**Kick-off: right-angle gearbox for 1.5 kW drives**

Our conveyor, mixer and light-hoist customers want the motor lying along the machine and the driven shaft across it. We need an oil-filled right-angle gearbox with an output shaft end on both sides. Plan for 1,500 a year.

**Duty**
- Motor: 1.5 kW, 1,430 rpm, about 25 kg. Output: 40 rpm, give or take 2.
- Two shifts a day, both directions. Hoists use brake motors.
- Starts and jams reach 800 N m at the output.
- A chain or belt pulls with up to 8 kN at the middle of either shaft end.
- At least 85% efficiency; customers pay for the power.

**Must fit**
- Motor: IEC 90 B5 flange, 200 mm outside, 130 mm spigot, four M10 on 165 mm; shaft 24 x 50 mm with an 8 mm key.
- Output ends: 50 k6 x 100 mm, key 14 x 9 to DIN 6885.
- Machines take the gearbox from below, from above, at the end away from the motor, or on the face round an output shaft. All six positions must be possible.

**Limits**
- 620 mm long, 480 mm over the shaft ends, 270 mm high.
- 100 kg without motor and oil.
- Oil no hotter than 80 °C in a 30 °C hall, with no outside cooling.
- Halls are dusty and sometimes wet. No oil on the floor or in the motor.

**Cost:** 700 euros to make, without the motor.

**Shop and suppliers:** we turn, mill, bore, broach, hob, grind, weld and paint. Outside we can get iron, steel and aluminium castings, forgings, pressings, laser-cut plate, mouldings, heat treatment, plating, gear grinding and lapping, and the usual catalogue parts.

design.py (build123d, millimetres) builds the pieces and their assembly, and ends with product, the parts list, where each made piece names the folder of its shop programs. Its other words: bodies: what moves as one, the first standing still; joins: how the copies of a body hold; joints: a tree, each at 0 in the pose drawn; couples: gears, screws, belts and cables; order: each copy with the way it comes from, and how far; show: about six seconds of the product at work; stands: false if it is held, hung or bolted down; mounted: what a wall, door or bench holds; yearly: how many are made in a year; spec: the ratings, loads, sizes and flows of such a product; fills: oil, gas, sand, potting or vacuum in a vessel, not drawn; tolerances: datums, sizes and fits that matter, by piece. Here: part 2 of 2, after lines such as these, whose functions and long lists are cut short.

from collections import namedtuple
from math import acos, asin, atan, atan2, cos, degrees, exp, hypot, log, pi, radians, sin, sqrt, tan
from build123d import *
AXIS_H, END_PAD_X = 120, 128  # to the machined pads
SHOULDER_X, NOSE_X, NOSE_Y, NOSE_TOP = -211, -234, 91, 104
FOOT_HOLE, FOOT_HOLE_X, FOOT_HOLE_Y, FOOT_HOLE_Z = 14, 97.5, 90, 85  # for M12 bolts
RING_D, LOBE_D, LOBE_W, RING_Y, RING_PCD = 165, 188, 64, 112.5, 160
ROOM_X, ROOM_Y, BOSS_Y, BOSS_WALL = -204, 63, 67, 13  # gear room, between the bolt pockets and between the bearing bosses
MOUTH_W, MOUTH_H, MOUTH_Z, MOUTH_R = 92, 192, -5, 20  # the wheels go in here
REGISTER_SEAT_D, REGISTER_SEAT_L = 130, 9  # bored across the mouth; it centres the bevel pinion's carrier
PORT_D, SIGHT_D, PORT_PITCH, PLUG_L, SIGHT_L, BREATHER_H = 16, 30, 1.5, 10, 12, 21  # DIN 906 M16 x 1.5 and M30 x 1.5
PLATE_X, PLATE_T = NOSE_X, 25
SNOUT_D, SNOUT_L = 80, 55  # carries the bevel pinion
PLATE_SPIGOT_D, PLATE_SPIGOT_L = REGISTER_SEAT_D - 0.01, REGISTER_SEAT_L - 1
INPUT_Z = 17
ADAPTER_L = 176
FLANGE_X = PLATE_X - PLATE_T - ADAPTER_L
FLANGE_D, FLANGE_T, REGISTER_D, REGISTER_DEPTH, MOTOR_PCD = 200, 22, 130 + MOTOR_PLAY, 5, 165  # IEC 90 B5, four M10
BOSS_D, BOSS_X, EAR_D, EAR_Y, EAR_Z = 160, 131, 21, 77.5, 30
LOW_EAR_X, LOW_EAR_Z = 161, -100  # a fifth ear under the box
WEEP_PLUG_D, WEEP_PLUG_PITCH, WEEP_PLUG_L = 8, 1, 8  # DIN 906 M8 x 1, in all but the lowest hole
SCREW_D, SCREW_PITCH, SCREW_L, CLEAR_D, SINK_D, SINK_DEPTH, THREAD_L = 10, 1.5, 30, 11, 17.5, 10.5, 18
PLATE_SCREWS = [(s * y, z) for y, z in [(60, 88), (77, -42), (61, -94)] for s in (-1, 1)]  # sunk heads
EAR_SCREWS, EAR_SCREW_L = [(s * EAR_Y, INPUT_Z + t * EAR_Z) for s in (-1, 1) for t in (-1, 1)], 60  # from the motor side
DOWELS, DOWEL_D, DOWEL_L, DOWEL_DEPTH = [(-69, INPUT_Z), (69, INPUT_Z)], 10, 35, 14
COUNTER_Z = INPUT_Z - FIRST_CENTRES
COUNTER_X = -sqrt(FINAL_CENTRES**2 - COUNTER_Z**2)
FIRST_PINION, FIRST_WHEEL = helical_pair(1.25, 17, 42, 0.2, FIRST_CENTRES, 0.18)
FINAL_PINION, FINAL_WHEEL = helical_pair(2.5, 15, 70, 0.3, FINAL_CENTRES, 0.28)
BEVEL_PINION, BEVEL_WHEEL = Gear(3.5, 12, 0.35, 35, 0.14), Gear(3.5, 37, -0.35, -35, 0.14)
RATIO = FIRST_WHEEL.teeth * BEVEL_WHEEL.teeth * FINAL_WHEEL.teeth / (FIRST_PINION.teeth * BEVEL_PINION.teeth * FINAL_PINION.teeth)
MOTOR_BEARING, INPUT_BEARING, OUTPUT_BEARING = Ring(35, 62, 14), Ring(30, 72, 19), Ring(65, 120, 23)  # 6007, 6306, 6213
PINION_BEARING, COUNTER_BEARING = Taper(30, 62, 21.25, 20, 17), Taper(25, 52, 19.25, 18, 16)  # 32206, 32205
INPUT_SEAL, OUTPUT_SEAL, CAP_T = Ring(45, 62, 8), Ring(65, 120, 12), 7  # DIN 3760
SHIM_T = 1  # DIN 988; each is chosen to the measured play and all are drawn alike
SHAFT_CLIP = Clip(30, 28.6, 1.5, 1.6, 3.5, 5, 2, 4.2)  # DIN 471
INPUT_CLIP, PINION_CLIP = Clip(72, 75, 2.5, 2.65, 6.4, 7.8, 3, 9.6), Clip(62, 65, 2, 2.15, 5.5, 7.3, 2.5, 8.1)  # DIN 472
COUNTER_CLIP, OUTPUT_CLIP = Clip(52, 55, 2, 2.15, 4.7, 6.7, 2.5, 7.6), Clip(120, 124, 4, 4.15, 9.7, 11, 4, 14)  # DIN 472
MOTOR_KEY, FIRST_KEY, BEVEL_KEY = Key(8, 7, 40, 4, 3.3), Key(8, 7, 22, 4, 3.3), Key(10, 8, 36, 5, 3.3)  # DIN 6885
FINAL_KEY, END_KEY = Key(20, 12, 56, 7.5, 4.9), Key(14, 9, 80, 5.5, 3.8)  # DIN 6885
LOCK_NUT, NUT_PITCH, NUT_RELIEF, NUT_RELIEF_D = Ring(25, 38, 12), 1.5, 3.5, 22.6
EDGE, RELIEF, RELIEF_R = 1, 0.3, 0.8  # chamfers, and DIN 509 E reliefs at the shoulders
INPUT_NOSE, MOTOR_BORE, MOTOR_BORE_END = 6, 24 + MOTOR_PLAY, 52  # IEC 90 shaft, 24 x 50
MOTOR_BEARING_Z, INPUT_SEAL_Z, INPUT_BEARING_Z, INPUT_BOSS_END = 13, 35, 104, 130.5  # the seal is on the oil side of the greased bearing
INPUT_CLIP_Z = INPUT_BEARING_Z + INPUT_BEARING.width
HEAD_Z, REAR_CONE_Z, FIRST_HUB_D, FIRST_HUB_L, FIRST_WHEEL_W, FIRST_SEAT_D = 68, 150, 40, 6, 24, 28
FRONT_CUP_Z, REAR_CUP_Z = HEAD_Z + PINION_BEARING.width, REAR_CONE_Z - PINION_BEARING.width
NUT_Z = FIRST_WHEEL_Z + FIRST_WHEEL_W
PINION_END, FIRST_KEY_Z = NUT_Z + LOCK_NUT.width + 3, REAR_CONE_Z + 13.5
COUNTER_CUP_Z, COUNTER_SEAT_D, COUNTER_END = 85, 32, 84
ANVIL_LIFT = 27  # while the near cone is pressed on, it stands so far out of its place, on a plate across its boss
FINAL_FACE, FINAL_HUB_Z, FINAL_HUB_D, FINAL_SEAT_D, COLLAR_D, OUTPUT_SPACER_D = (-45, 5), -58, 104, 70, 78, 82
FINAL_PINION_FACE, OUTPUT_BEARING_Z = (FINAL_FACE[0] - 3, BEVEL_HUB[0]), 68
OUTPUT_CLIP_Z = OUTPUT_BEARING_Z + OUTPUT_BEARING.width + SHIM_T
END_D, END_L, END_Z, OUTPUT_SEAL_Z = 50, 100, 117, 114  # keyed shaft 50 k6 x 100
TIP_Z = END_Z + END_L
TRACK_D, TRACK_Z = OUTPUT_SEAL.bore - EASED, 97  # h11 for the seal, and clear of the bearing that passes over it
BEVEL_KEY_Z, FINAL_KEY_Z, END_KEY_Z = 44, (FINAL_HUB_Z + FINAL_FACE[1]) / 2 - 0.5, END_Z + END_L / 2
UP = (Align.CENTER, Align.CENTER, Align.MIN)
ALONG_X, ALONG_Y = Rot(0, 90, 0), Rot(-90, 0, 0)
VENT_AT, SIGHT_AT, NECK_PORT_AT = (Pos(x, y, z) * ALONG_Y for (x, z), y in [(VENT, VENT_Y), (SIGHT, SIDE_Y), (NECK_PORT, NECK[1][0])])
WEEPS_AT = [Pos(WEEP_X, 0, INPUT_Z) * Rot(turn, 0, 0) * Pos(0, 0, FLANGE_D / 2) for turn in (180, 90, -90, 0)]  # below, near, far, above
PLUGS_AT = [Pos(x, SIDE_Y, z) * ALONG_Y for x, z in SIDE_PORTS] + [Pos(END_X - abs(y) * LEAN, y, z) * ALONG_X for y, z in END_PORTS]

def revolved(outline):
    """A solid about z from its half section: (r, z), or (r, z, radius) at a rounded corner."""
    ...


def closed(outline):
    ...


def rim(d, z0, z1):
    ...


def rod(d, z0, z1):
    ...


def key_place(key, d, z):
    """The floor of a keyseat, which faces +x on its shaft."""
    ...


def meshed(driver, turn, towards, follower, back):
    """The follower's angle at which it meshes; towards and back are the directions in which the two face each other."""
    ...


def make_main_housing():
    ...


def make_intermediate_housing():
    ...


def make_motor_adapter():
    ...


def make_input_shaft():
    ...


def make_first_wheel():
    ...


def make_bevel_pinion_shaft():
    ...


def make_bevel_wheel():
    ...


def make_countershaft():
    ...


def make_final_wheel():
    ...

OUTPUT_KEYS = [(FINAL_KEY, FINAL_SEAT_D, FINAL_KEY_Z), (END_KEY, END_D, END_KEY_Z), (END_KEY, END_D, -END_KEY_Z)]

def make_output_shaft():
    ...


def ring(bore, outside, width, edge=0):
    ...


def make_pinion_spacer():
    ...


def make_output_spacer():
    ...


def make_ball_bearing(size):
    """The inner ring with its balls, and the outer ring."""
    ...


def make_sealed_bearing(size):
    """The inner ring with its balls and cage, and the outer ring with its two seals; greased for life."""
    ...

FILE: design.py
def make_taper_bearing(size):
    """The cone with its rollers, and the cup, whose back lies on z = 0."""
    small = size.bore / 2 + 0.29 * (size.outside - size.bore)
    apex, low, high = -small / tan(radians(14)), size.width - 0.87 * size.cone, size.width - 0.19 * size.cone
    race = lambda z, angle: (z - apex) * tan(radians(angle)) + 0.05
    middle, length = ((low + high) / 2 - apex) / cos(radians(12)), 0.68 * size.cone
    with BuildPart() as cone:
        add(revolved([(size.bore / 2, size.width - size.cone), (race(low, 10.5), size.width - size.cone), (race(low, 10.5), low), (race(low, 10), low),
                      (race(high, 10), high), (race(high, 11.4), high), (race(high, 11.4), size.width), (size.bore / 2, size.width, 1)]))
        with PolarLocations(0, 16), Locations(Pos(0, 0, apex) * Rot(0, 12, 0) * Pos(0, 0, middle)):
            Cone((middle - length / 2) * tan(radians(2)), (middle + length / 2) * tan(radians(2)), length)
    return cone.part, revolved([(race(0, 14), 0), (size.outside / 2, 0, 1), (size.outside / 2, size.cup), (race(size.cup, 14), size.cup)])


def make_lip_seal(size):
    """The air side lies on z = 0."""
    r, out, w = size.bore / 2, size.outside / 2, size.width
    case = [(out - 0.1 * w, 0), (out, 0.1 * w), (out, 0.9 * w), (out - 0.1 * w, w), (out - 0.3 * w, w), (out - 0.3 * w, 0.28 * w)]
    lip = [(0.3, 0.28), (0.25, 0.42), (0.3, 0.56), (0.4, 0.62), (0.4, 0.88), (0.23, 0.95), (0, 0.72), (0.15, 0.28), (0, 0.1), (0, 0.04), (0.22, 0)]
    return revolved(case + [(r + a * w, b * w) for a, b in lip])


def make_sealing_cap():
    r = COUNTER_BEARING.outside / 2
    return revolved([(0, 0), (r, 0, 0.7), (r, CAP_T - 0.7), (r - 0.7, CAP_T), (r - 2, CAP_T), (r - 2, 2), (0, 2)])


def make_shaft_circlip(clip):
    inner, across = clip.groove / 2, clip.gap / 2 + clip.hole
    with BuildPart() as part:
        with BuildSketch() as flat:
            with Locations((0, 0.2 * clip.band)):
                Circle(inner + 0.8 * clip.band)
            with Locations((-across, -0.6 * inner), (across, -0.6 * inner)):
                Rectangle(2 * clip.hole, inner + clip.lug, align=(Align.CENTER, Align.MAX))
            Circle(inner + clip.lug, mode=Mode.INTERSECT)
            Circle(inner, mode=Mode.SUBTRACT)
            Rectangle(clip.gap, inner + 2 * clip.lug, align=(Align.CENTER, Align.MAX), mode=Mode.SUBTRACT)
            fillet(flat.vertices(), 0.15 * clip.band)
            with Locations((0, -sqrt((inner + clip.lug - clip.hole) ** 2 - across**2))), GridLocations(2 * across, 1, 2, 1):
                Circle(clip.hole / 2, mode=Mode.SUBTRACT)
        extrude(amount=clip.thick)
    return part.part


def make_bore_circlip(clip):
    outer = clip.groove / 2
    reach, across = outer - clip.lug + clip.hole, clip.gap / 2 + clip.hole
    turn = asin(across / reach)
    with BuildPart() as part:
        with BuildSketch() as flat:
            Circle(outer + clip.band)
            with Locations((0, -0.2 * clip.band)):
                Circle(outer - 0.8 * clip.band, mode=Mode.SUBTRACT)
            with Locations(Rot(0, 0, degrees(turn)) * Pos(-clip.gap / 4, -outer)):
                Rectangle(2 * clip.hole + clip.gap / 2, 2 * clip.lug)
            mirror(about=Plane.YZ)
            Circle(outer, mode=Mode.INTERSECT)
            Rectangle(clip.gap, 2 * outer, align=(Align.CENTER, Align.MAX), mode=Mode.SUBTRACT)
            fillet(flat.vertices(), 0.2 * clip.band)
            with Locations((0, -reach * cos(turn))), GridLocations(2 * across, 1, 2, 1):
                Circle(clip.hole / 2, mode=Mode.SUBTRACT)
        extrude(amount=clip.thick)
    return part.part


def make_key(key):
    with BuildPart() as part:
        with BuildSketch():
            SlotOverall(key.length, key.width)
        extrude(amount=key.height)
        chamfer(part.edges().filter_by(Axis.Z, reverse=True), key.height / 20)
    return part.part


def make_lock_nut():
    with BuildPart() as nut:
        add(ring(*LOCK_NUT))
        chamfer(nut.edges().group_by(Axis.Z)[-1].sort_by(SortBy.RADIUS)[-1], 1.5)
        with PolarLocations(LOCK_NUT.outside / 2, 3, 60):
            Box(4, 5, LOCK_NUT.width, align=UP, mode=Mode.SUBTRACT)
        with PolarLocations(LOCK_NUT.outside / 2, 3), Locations(Pos(0, 0, 7) * ALONG_X):  # locking screws
            Cylinder(3, 2, mode=Mode.SUBTRACT)
    return nut.part


def socketed(outline, across, depth):
    with BuildPart() as part:
        add(revolved(closed(outline)))
        with BuildSketch(Plane.XY.offset(outline[-1][1])):
            RegularPolygon(across / 2, 6, major_radius=False)
        extrude(amount=-depth, mode=Mode.SUBTRACT)
    return part.part


def make_screw(length):
    r = SCREW_D / 2
    return socketed([(r - 0.6, -length), (r, 0.6 - length), (r, 0), (8, 0), (8, 9.2), (7.2, 10)], 8, 5.5)


def make_plug(d, length, across):
    """The thread's taper is left out."""
    return socketed(rim(d, -length, 0), across, length / 2)


def make_breather():
    with BuildPart() as breather:
        add(revolved(closed([(PORT_D / 2, -PLUG_L), (PORT_D / 2, 3), (7, 3), (7, 14), (9, 14), (9, BREATHER_H, 2)])))
        with BuildSketch(Plane.XY.offset(3)):
            RegularPolygon(8.5, 6, major_radius=False)
        extrude(amount=7)
        add(rod(5, -PLUG_L, 14), mode=Mode.SUBTRACT)
        with Locations(Pos(0, 0, 12) * ALONG_X):
            Cylinder(1.5, PORT_D, mode=Mode.SUBTRACT)
    return breather.part


def make_dowel():
    return revolved(closed(rim(DOWEL_D, 0, DOWEL_L)))


# Each shaft's frame has its z along the shaft and is turned so that its teeth mesh
def shaft_frame(at, way, turn=0):
    return Plane(at, x_dir=(0, 0, 1), z_dir=way).location * Rot(0, 0, turn)


CENTRE_LINE = degrees(atan2(-COUNTER_X, COUNTER_Z))
COUNTER_TURN = meshed(FINAL_WHEEL, 0, CENTRE_LINE, FINAL_PINION, CENTRE_LINE + 180)
PINION_TURN = meshed(BEVEL_WHEEL, COUNTER_TURN, 90, BEVEL_PINION, 270)
INPUT_TURN = -meshed(FIRST_WHEEL, PINION_TURN, 0, FIRST_PINION, 180)
OUTPUT_AT, APEX_AT, MOTOR_AT = (0, 0, AXIS_H), (COUNTER_X, 0, AXIS_H + COUNTER_Z), (FLANGE_X, 0, AXIS_H + INPUT_Z)
X, Y, Z, BACK, NEAR = (1, 0, 0), (0, 1, 0), (0, 0, 1), (-1, 0, 0), (0, -1, 0)
output, counter = shaft_frame(OUTPUT_AT, NEAR), shaft_frame(APEX_AT, NEAR, COUNTER_TURN)
pinion, motor = shaft_frame(APEX_AT, BACK, PINION_TURN), shaft_frame(MOTOR_AT, X, INPUT_TURN)

if __name__ == "__main__":
    up, down = lambda z: Pos(0, 0, z), lambda z: Pos(0, 0, z) * Rot(180, 0, 0)
    face = lambda x, y=0, z=0: Plane.YZ.offset(x).location * Pos(y, AXIS_H + z)
    sides = [output, output * down(0)]
    counter_cups = [counter * down(COUNTER_CUP_Z), counter * up(-COUNTER_CUP_Z)]
    pinion_cups = [pinion * down(FRONT_CUP_Z), pinion * up(REAR_CUP_Z)]
    housing, adapter = Pos(OUTPUT_AT), Pos(FLANGE_X, 0, AXIS_H)
    motor_bearing = make_sealed_bearing(MOTOR_BEARING)
    input_bearing, output_bearing = map(make_ball_bearing, (INPUT_BEARING, OUTPUT_BEARING))
    pinion_bearing, counter_bearing = map(make_taper_bearing, (PINION_BEARING, COUNTER_BEARING))
    screw, ear_screw, plug = make_screw(SCREW_L), make_screw(EAR_SCREW_L), make_plug(PORT_D, PLUG_L, 8)
    assembly = Compound(children=[
        housing * make_main_housing(),  # Main housing-1
        Pos(PLATE_X, 0, AXIS_H) * make_intermediate_housing(),  # Intermediate housing-1
        adapter * make_motor_adapter(),  # Motor adapter-1
        *[face(PLATE_X - PLATE_T + SINK_DEPTH, y, z) * down(0) * screw for y, z in PLATE_SCREWS],  # Joint screw, thread lock
        face(FLANGE_X + LOW_EAR_X, 0, LOW_EAR_Z) * down(0) * screw,  # Joint screw, thread lock
        *[face(FLANGE_X + BOSS_X, y, z) * down(0) * ear_screw for y, z in EAR_SCREWS],  # Adapter screw, thread lock
        *[face(PLATE_X - PLATE_T - DOWEL_DEPTH + 2, y, z) * make_dowel() for y, z in DOWELS],  # Dowel
        housing * VENT_AT * make_breather(),  # Breather-1
        housing * SIGHT_AT * make_plug(SIGHT_D, SIGHT_L, 17),  # Level plug-1
        *[housing * at * plug for at in PLUGS_AT],  # Oil plug
        adapter * NECK_PORT_AT * plug,  # Oil plug
        *[adapter * at * make_plug(WEEP_PLUG_D, WEEP_PLUG_L, 4) for at in WEEPS_AT[1:]],  # Weep plug
        motor * make_input_shaft(),  # Input shaft-1
        motor * up(INPUT_SEAL_Z) * make_lip_seal(INPUT_SEAL),  # Input seal-1
        motor * up(MOTOR_BEARING_Z) * motor_bearing[0],  # Motor side bearing inner ring-1
        motor * up(MOTOR_BEARING_Z) * motor_bearing[1],  # Motor side bearing outer ring-1
        motor * up(INPUT_BEARING_Z) * input_bearing[0],  # Input bearing inner ring-1
        motor * up(INPUT_BEARING_Z) * input_bearing[1],  # Input bearing outer ring-1
        motor * up(INPUT_CLIP_Z) * make_shaft_circlip(SHAFT_CLIP),  # Input shaft circlip-1
        motor * up(INPUT_CLIP_Z) * make_bore_circlip(INPUT_CLIP),  # Input bore circlip-1
        pinion * make_bevel_pinion_shaft(),  # Bevel pinion shaft-1
        pinion * make_first_wheel(),  # First wheel-1
        pinion * key_place(FIRST_KEY, FIRST_SEAT_D, FIRST_KEY_Z) * make_key(FIRST_KEY),  # First wheel key-1
        pinion * up(NUT_Z) * make_lock_nut(),  # Lock nut-1
        pinion * up(HEAD_Z + PINION_BEARING.cone) * make_pinion_spacer(),  # Pinion spacer-1
        *[cup * pinion_bearing[0] for cup in pinion_cups],  # Pinion bearing inner ring
        *[cup * pinion_bearing[1] for cup in pinion_cups],  # Pinion bearing outer ring
        *[cup * down(0) * ring(50, PINION_BEARING.outside - 0.2, SHIM_T) for cup in pinion_cups],  # Pinion shim
        *[cup * down(-SHIM_T) * make_bore_circlip(PINION_CLIP) for cup in pinion_cups],  # Pinion circlip
        counter * make_countershaft(),  # Countershaft-1
        counter * make_bevel_wheel(),  # Bevel wheel-1
        counter * key_place(BEVEL_KEY, COUNTER_SEAT_D, BEVEL_KEY_Z) * make_key(BEVEL_KEY),  # Bevel wheel key-1
        *[cup * counter_bearing[0] for cup in counter_cups],  # Counter bearing inner ring
        *[cup * counter_bearing[1] for cup in counter_cups],  # Counter bearing outer ring
        *[cup * down(0) * ring(42, COUNTER_BEARING.outside - 0.2, SHIM_T) for cup in counter_cups],  # Counter shim
        counter_cups[1] * down(-SHIM_T) * make_bore_circlip(COUNTER_CLIP),  # Counter circlip-1
        counter * up(2 * EDGE - RING_Y) * make_sealing_cap(),  # Sealing cap-1
        output * make_output_shaft(),  # Output shaft-1
        output * make_final_wheel(),  # Final wheel-1
        output * key_place(*OUTPUT_KEYS[0]) * make_key(FINAL_KEY),  # Final wheel key-1
        *[output * key_place(*key) * make_key(END_KEY) for key in OUTPUT_KEYS[1:]],  # Output key
        output * up(-OUTPUT_BEARING_Z) * make_output_spacer(),  # Output spacer-1
        *[side * up(OUTPUT_BEARING_Z) * output_bearing[0] for side in sides],  # Output bearing inner ring
        *[side * up(OUTPUT_BEARING_Z) * output_bearing[1] for side in sides],  # Output bearing outer ring
        *[side * down(OUTPUT_CLIP_Z) * ring(100, OUTPUT_BEARING.outside - 0.2, SHIM_T) for side in sides],  # Output shim
        *[side * up(OUTPUT_CLIP_Z) * make_bore_circlip(OUTPUT_CLIP) for side in sides],  # Output circlip
        *[side * down(OUTPUT_SEAL_Z) * make_lip_seal(OUTPUT_SEAL._replace(bore=TRACK_D)) for side in sides],  # Output seal
    ])

PAINT, RUBBER, GEAR_STEEL = "#454847 paint", "#3c3f3e rubber", "case-hardening steel 20MnCr5"
SIDES = [(1, NEAR), (2, Y)]


def made(name, material, finish):
    return {name: {"folder": name.lower().replace(" ", "_"), "material": material, "finish": finish}}


def bought(name, what, material="steel C45", finish="steel", **more):
    return {name: {"bought": what, "material": material, "finish": finish, **more}}


def bearing(name, what):
    return {f"{name} {side} ring": {"bought": what, "material": "bearing steel 100Cr6", "finish": "ground steel"} for side in ("inner", "outer")}


def circlip(name, clip):
    kind = "shaft circlip DIN 471" if clip.groove < clip.seat else "bore circlip DIN 472"
    return bought(name, f"{kind} {clip.seat} x {clip.thick}, groove {clip.groove} x {clip.slot}", "spring steel", "blackened spring steel", flexible=clip.thick < 4)


def parallel_key(name, key, finish="steel"):
    return bought(name, f"parallel key DIN6885 A {key.width} x {key.height} x {key.length}, steel C45", finish=finish)


def port_thread(d=PORT_D, length=PLUG_L, pitch=PORT_PITCH):
    return [{"male": True, "d": d, "pitch": pitch, "taper": "1:16", "from": [0, 0, 0], "to": [0, 0, -length]}]


def put(*copies, way=None, travel=None, **more):
    return {"put": list(copies), **({"from": way, "travel": travel} if way else {}), **more}


def rings(name, k=1):
    return f"{name} inner ring-{k}", f"{name} outer ring-{k}"


def dowel_holes(x):
    return [{"at": [x, y, z], "size": "H7", "position": 0.04} for y, z in DOWELS]


def shaft_bands(*seats):
    return [{"at": [-d / 2, 0, z], "size": "js5"} for d, z in seats]


def bore_band(z):
    return {"at": [0, 0, z], "size": "JS6"}


def radial(frame):
    return tuple(frame.x_axis.direction)


product = {
    "name": "right-angle helical-bevel gear reducer",
    "yearly": 1500,
    "pieces": {
        **made("Main housing", "cast iron", PAINT), **made("Intermediate housing", "cast iron", PAINT), **made("Motor adapter", "cast iron", PAINT),
        **made("Input shaft", GEAR_STEEL, "blackened steel"), **made("Output shaft", "steel C45", "blackened steel"),
        **made("First wheel", GEAR_STEEL, "steel"),
        **made("Bevel pinion shaft", GEAR_STEEL, "steel"), **made("Bevel wheel", GEAR_STEEL, "steel"),
        **made("Countershaft", GEAR_STEEL, "steel"), **made("Final wheel", GEAR_STEEL, "steel"),
        **made("Pinion spacer", "steel C45", "steel"), **made("Output spacer", "steel C45", "steel"),
        **bearing("Motor side bearing", "deep groove ball bearing 6007 sealed, 35 x 62 x 14, 16.8 kN"),  # greased for life
        **bearing("Input bearing", "deep groove ball bearing 6306 open, 30 x 72 x 19, 29.6 kN"),
        **bearing("Output bearing", "deep groove ball bearing 6213 open, 65 x 120 x 23, 58.5 kN"),
        **bearing("Pinion bearing", "taper roller bearing 32206, 30 x 62 x 21.25"), **bearing("Counter bearing", "taper roller bearing 32205, 25 x 52 x 19.25"),
        **circlip("Input shaft circlip", SHAFT_CLIP), **circlip("Input bore circlip", INPUT_CLIP),
        **circlip("Pinion circlip", PINION_CLIP), **circlip("Counter circlip", COUNTER_CLIP), **circlip("Output circlip", OUTPUT_CLIP),
        **bought("Pinion shim", "shim ring 50 x 62 x 1, steel, DIN 988"), **bought("Counter shim", "shim ring 42 x 52 x 1, steel, DIN 988"),
        **bought("Output shim", "shim ring 100 x 120 x 1, steel, DIN 988"),
        **parallel_key("First wheel key", FIRST_KEY), **parallel_key("Bevel wheel key", BEVEL_KEY), **parallel_key("Final wheel key", FINAL_KEY),
        **parallel_key("Output key", END_KEY, "blackened steel"),
        # The seals and the cap are rubber on a steel case
        **bought("Input seal", "rotary shaft seal 45 x 62 x 8, type AS, nbr", "rubber NBR", RUBBER),
        **bought("Output seal", "rotary shaft seal 65 x 120 x 12, type AS, nbr", "rubber NBR", RUBBER),
        **bought("Sealing cap", "rubber-covered steel sealing cap 52 x 7, nbr", "rubber NBR", RUBBER),
        **bought("Lock nut", "precision lock nut M25 x 1.5, 38 x 12, radial screws", "alloy steel 42CrMo4", "blackened steel",
                 threads=[{"male": False, "d": LOCK_NUT.bore, "pitch": NUT_PITCH, "from": [0, 0, 0], "to": [0, 0, LOCK_NUT.width]}]),
        **bought("Oil plug", "taper screw plug DIN906 M16x1.5, steel, hexagon socket 8", "mild steel S235", "blackened steel", threads=port_thread()),
        **bought("Level plug", "taper screw plug DIN906 M30x1.5, steel, hexagon socket 17", "mild steel S235", "blackened steel", threads=port_thread(SIGHT_D, SIGHT_L)),
        **bought("Weep plug", "taper screw plug DIN906 M8x1, steel, hexagon socket 4", "mild steel S235", "blackened steel",
                 threads=port_thread(WEEP_PLUG_D, WEEP_PLUG_L, WEEP_PLUG_PITCH)),
        **bought("Breather", "gearbox breather valve M16x1.5 taper, 0.2 bar", "brass C360", "brass", threads=port_thread()),
        "Joint screw, thread lock": {"bought": f"ISO4762 M{SCREW_D}x{SCREW_L}", "finish": "blackened steel"},
        "Adapter screw, thread lock": {"bought": f"ISO4762 M{SCREW_D}x{EAR_SCREW_L}", "finish": "blackened steel"},
        "Dowel": {"bought": f"ISO2338 {DOWEL_D}x{DOWEL_L}"},
    },
    "bodies": {
        "housing": ["Main housing-1"],
        "input": ["Input shaft-1", "Motor side bearing inner ring-1", "Input bearing inner ring-1", "Input shaft circlip-1"],
        "bevel pinion": ["Bevel pinion shaft-1", "First wheel-1", "First wheel key-1", "Lock nut-1", "Pinion spacer-1",
                         "Pinion bearing inner ring-1", "Pinion bearing inner ring-2"],
        "countershaft": ["Countershaft-1", "Bevel wheel-1", "Bevel wheel key-1", "Counter bearing inner ring-1", "Counter bearing inner ring-2"],
        "output": ["Output shaft-1", "Final wheel-1", "Final wheel key-1", "Output key-1", "Output key-2", "Output spacer-1",
                   "Output bearing inner ring-1", "Output bearing inner ring-2"],
    },
    # Seals, cap and m6 dowels bring their own oversize and are drawn at their nominal sizes
    "joins": [[piece, seat, "press"] for seat, pieces in {
        "Input shaft-1": ["Motor side bearing inner ring-1", "Input bearing inner ring-1"],
        "Bevel pinion shaft-1": ["Pinion bearing inner ring-1", "Pinion bearing inner ring-2", "First wheel-1", "First wheel key-1"],
        "Countershaft-1": ["Bevel wheel-1", "Bevel wheel key-1", "Counter bearing inner ring-1", "Counter bearing inner ring-2"],
        "Output shaft-1": ["Final wheel-1", "Final wheel key-1", "Output key-1", "Output key-2", "Output bearing inner ring-1", "Output bearing inner ring-2"],
        "Main housing-1": ["Output seal-1", "Output seal-2", "Sealing cap-1"],
        "Intermediate housing-1": ["Dowel-1", "Dowel-2"],
        "Motor adapter-1": ["Input seal-1"],
    }.items() for piece in pieces] + [[clip, seat, "snap"] for seat, clips in {
        "Main housing-1": ["Output circlip-1", "Output circlip-2", "Counter circlip-1"],
        "Intermediate housing-1": ["Pinion circlip-1", "Pinion circlip-2"],
        "Motor adapter-1": ["Input bore circlip-1"],
        "Input shaft-1": ["Input shaft circlip-1"],
    }.items() for clip in clips],
    "joints": [{"name": name, "type": "hinge", "on": "housing", "moves": name, "at": at, "axis": axis}
               for name, at, axis in [("input", MOTOR_AT, X), ("bevel pinion", APEX_AT, X), ("countershaft", APEX_AT, NEAR), ("output", OUTPUT_AT, NEAR)]],
    "couples": [
        {"follows": "bevel pinion", "drive": "input", "ratio": -FIRST_PINION.teeth / FIRST_WHEEL.teeth, "between": ["First wheel-1", "Input shaft-1"]},
        {"follows": "countershaft", "drive": "bevel pinion", "ratio": BEVEL_PINION.teeth / BEVEL_WHEEL.teeth, "between": ["Bevel wheel-1", "Bevel pinion shaft-1"]},
        {"follows": "output", "drive": "countershaft", "ratio": -FINAL_PINION.teeth / FINAL_WHEEL.teeth, "between": ["Final wheel-1", "Countershaft-1"]},
    ],
    # Cups and cones that share a step go in one after the other, and the bevel pinion's front cone is first pressed onto its shaft
    # Both cross shafts are pressed into their wheels while the mouth is open; a fork through it holds the wheel and takes the force
    # The countershaft is only started in its wheel. Both are raised, and the near cone comes in through the mouth on an anvil plate
    # that lies across the blind bore; one stroke seats wheel and cone. The plate is drawn out, and the cone is lowered into its cup
    "order": [
        put("Main housing-1"),
        put("Counter shim-1", way=Y, travel=220), put("Counter bearing outer ring-1", way=Y, travel=220),
        put("Final wheel-1", path=[[0, -26, MOUTH_Z], [-340, 0, 0]]),
        put("Bevel wheel-1", path=[[0, 4, 0], [-60, 0, 0], [0, 21, 0], [-150, 0, 0]]),
        {"group": "countershaft", "steps": [put("Countershaft-1"), put("Bevel wheel key-1", way=radial(counter), travel=20)]},
        put("@countershaft", way=Y, travel=220, aside={"Final wheel-1": [8, 0, 0]}),
        put("Counter bearing inner ring-1", path=[[0, ANVIL_LIFT, 0], [-60, 0, 0], [0, 16, 0], [-150, 0, 0]],
            aside={"Final wheel-1": [6.5, BOSS_Y + FINAL_FACE[0] - 1, 0], "Bevel wheel-1": [0, ANVIL_LIFT + 0.5, 0],
                   **dict.fromkeys(["Countershaft-1", "Bevel wheel key-1"], [0, ANVIL_LIFT + COUNTER_BEARING.width, 0])}),
        put(*rings("Counter bearing", 2), way=Y, travel=60), put("Counter shim-2", way=Y, travel=40), put("Counter circlip-1", way=Y, travel=40),
        {"group": "output shaft", "steps": [put("Output shaft-1"), put("Final wheel key-1", way=Z, travel=20)]},
        put("@output shaft", way=NEAR, travel=350), put("Output spacer-1", way=Y, travel=170),
        *[put(*copies, way=way, travel=160) for k, way in SIDES
          for copies in (rings("Output bearing", k), [f"Output shim-{k}"], [f"Output circlip-{k}"], [f"Output seal-{k}"])],
        {"group": "input unit", "steps": [
            put("Intermediate housing-1"),
            *[put(f"Pinion {piece}-{k}", way=way, travel=60) for k, way in [(1, X), (2, BACK)] for piece in ("circlip", "shim")],
            put(*rings("Pinion bearing"), way=X, travel=60), put("Bevel pinion shaft-1", way=X, travel=140),
            put("Pinion spacer-1", way=BACK, travel=120), put(*rings("Pinion bearing", 2), way=BACK, travel=80),
            put("First wheel key-1", way=radial(pinion), travel=20), put("First wheel-1", way=BACK, travel=60), put("Lock nut-1", way=BACK, travel=30),
            {"group": "adapter", "steps": [
                put("Motor adapter-1"), put(*rings("Motor side bearing"), way=X, travel=180), put("Input seal-1", way=X, travel=160),
                {"group": "input shaft", "steps": [
                    put("Input shaft-1"), put(*rings("Input bearing"), way=X, travel=80), put("Input shaft circlip-1", way=X, travel=60)]},
                put("@input shaft", way=X, travel=180), put("Input bore circlip-1", way=X, travel=70)]},
            put("@adapter", path=[[0, 0, 4], [-60, 0, 0]]), put("Dowel-1", "Dowel-2", way=X, travel=60),
            put("Joint screw, thread lock-7", path=[[-35, 0, 0], [0, 0, -30]]),
            *[put(f"Adapter screw, thread lock-{k + 1}", path=[[-EAR_SCREW_L - 1, 0, 0], [0, y, 0]]) for k, (y, z) in enumerate(EAR_SCREWS)]]},
        put("@input unit", path=[[-25, 0, 0], [-75, 0, 0]], lead=150, at=APEX_AT),
        *[put(f"Joint screw, thread lock-{k + 1}", path=[[-45, 0, 0], [0, 2 * y, 2 * z]]) for k, (y, z) in enumerate(PLATE_SCREWS)],
        put("Sealing cap-1", "Breather-1", "Level plug-1", "Oil plug-1", "Oil plug-2", "Oil plug-5", way=Y, travel=40),
        put("Oil plug-3", "Oil plug-4", way=X, travel=30), put("Output key-1", "Output key-2", way=Z, travel=20),
        *[put(f"Weep plug-{k}", way=way, travel=20) for k, way in [*SIDES, (3, Z)]],
    ],
    "show": [{"move": {"input": round(360 * RATIO)}, "seconds": 6, "steady": True}],
    "stands": False,
    "mounted": ["Main housing-1"],
    "fills": [{"in": "Main housing-1", "of": "mineral oil", "litres": 4.6}],  # up to the level plug, in all three housings
    "tolerances": {
        "Main housing": {"datums": [[NOSE_X, 80, 0], [COUNTER_X, COUNTER_CUP_Z - 5, COUNTER_Z], [-FOOT_HOLE_X, 0, -AXIS_H]],
                         "features": [{"at": [COUNTER_X, COUNTER_CUP_Z - 5, COUNTER_Z], "size": "H7"}, {"at": [0, OUTPUT_BEARING_Z + 5, 0], "size": "H7", "position": 0.05},
                                      {"at": [NOSE_X + 5, REGISTER_SEAT_D / 2, COUNTER_Z], "size": "H6", "position": 0.03}]},
        "Intermediate housing": {"datums": [[0, 80, 0], [SNOUT_L - 5, 0, COUNTER_Z], [-5, *DOWELS[0]]],
                                 "features": dowel_holes(-5) + [{"at": [PLATE_SPIGOT_L / 2, PLATE_SPIGOT_D / 2, COUNTER_Z], "size": "js6", "position": 0.035}]},
        "Motor adapter": {"datums": [[ADAPTER_L, 60, 0], [INPUT_BEARING_Z + 5, 0, INPUT_Z], [ADAPTER_L - 5, *DOWELS[0]]],
                          "features": dowel_holes(ADAPTER_L - 5) + [{"at": [REGISTER_DEPTH / 2, 0, INPUT_Z], "size": "JS7"}]},
        "Input shaft": {"features": [{"at": [0, 0, MOTOR_BORE_END / 2], "size": "JS7"}]},
        "Countershaft": {"features": shaft_bands((COUNTER_SEAT_D, BEVEL_KEY_Z))},
        "Bevel wheel": {"features": [bore_band(BEVEL_KEY_Z)]},
        "Final wheel": {"features": [bore_band(FINAL_KEY_Z)]},
        "Output shaft": {"features": shaft_bands((FINAL_SEAT_D, FINAL_KEY_Z)) + [{"at": [-END_D / 2, 0, z], "size": "js6", "ra": 0.8} for z in (END_KEY_Z, -END_KEY_Z)]},
    },
    "spec": {
        "mates": [["Motor adapter-1", "IEC 90 B5 input"], ["Input shaft-1", "keyed hub 24"], ["Output shaft-1", "keyed shaft 50", [0, -END_Z, AXIS_H], NEAR]],
        "work": [{"drive": "input", "by": "motor", "out": "output", "travel": 360 / RATIO, "newtons": 300000, "rated": 10000}],  # 1.5 kW, four poles
        "loads": [{"joint": "output", "newton_metres": 900}, {"on": "Output shaft-1", "newtons": 10000, "way": [0, 0, -1], "at": [0, -END_KEY_Z, AXIS_H]},
                  {"on": "Motor adapter-1", "newtons": 250, "way": [0, 0, -1], "at": MOTOR_AT}],
        "size": [END_PAD_X - FLANGE_X, 2 * TIP_Z, 2 * AXIS_H],
        "rpm": 1430,
        "watts": 1500,
        "grams": 88500,
    },
}
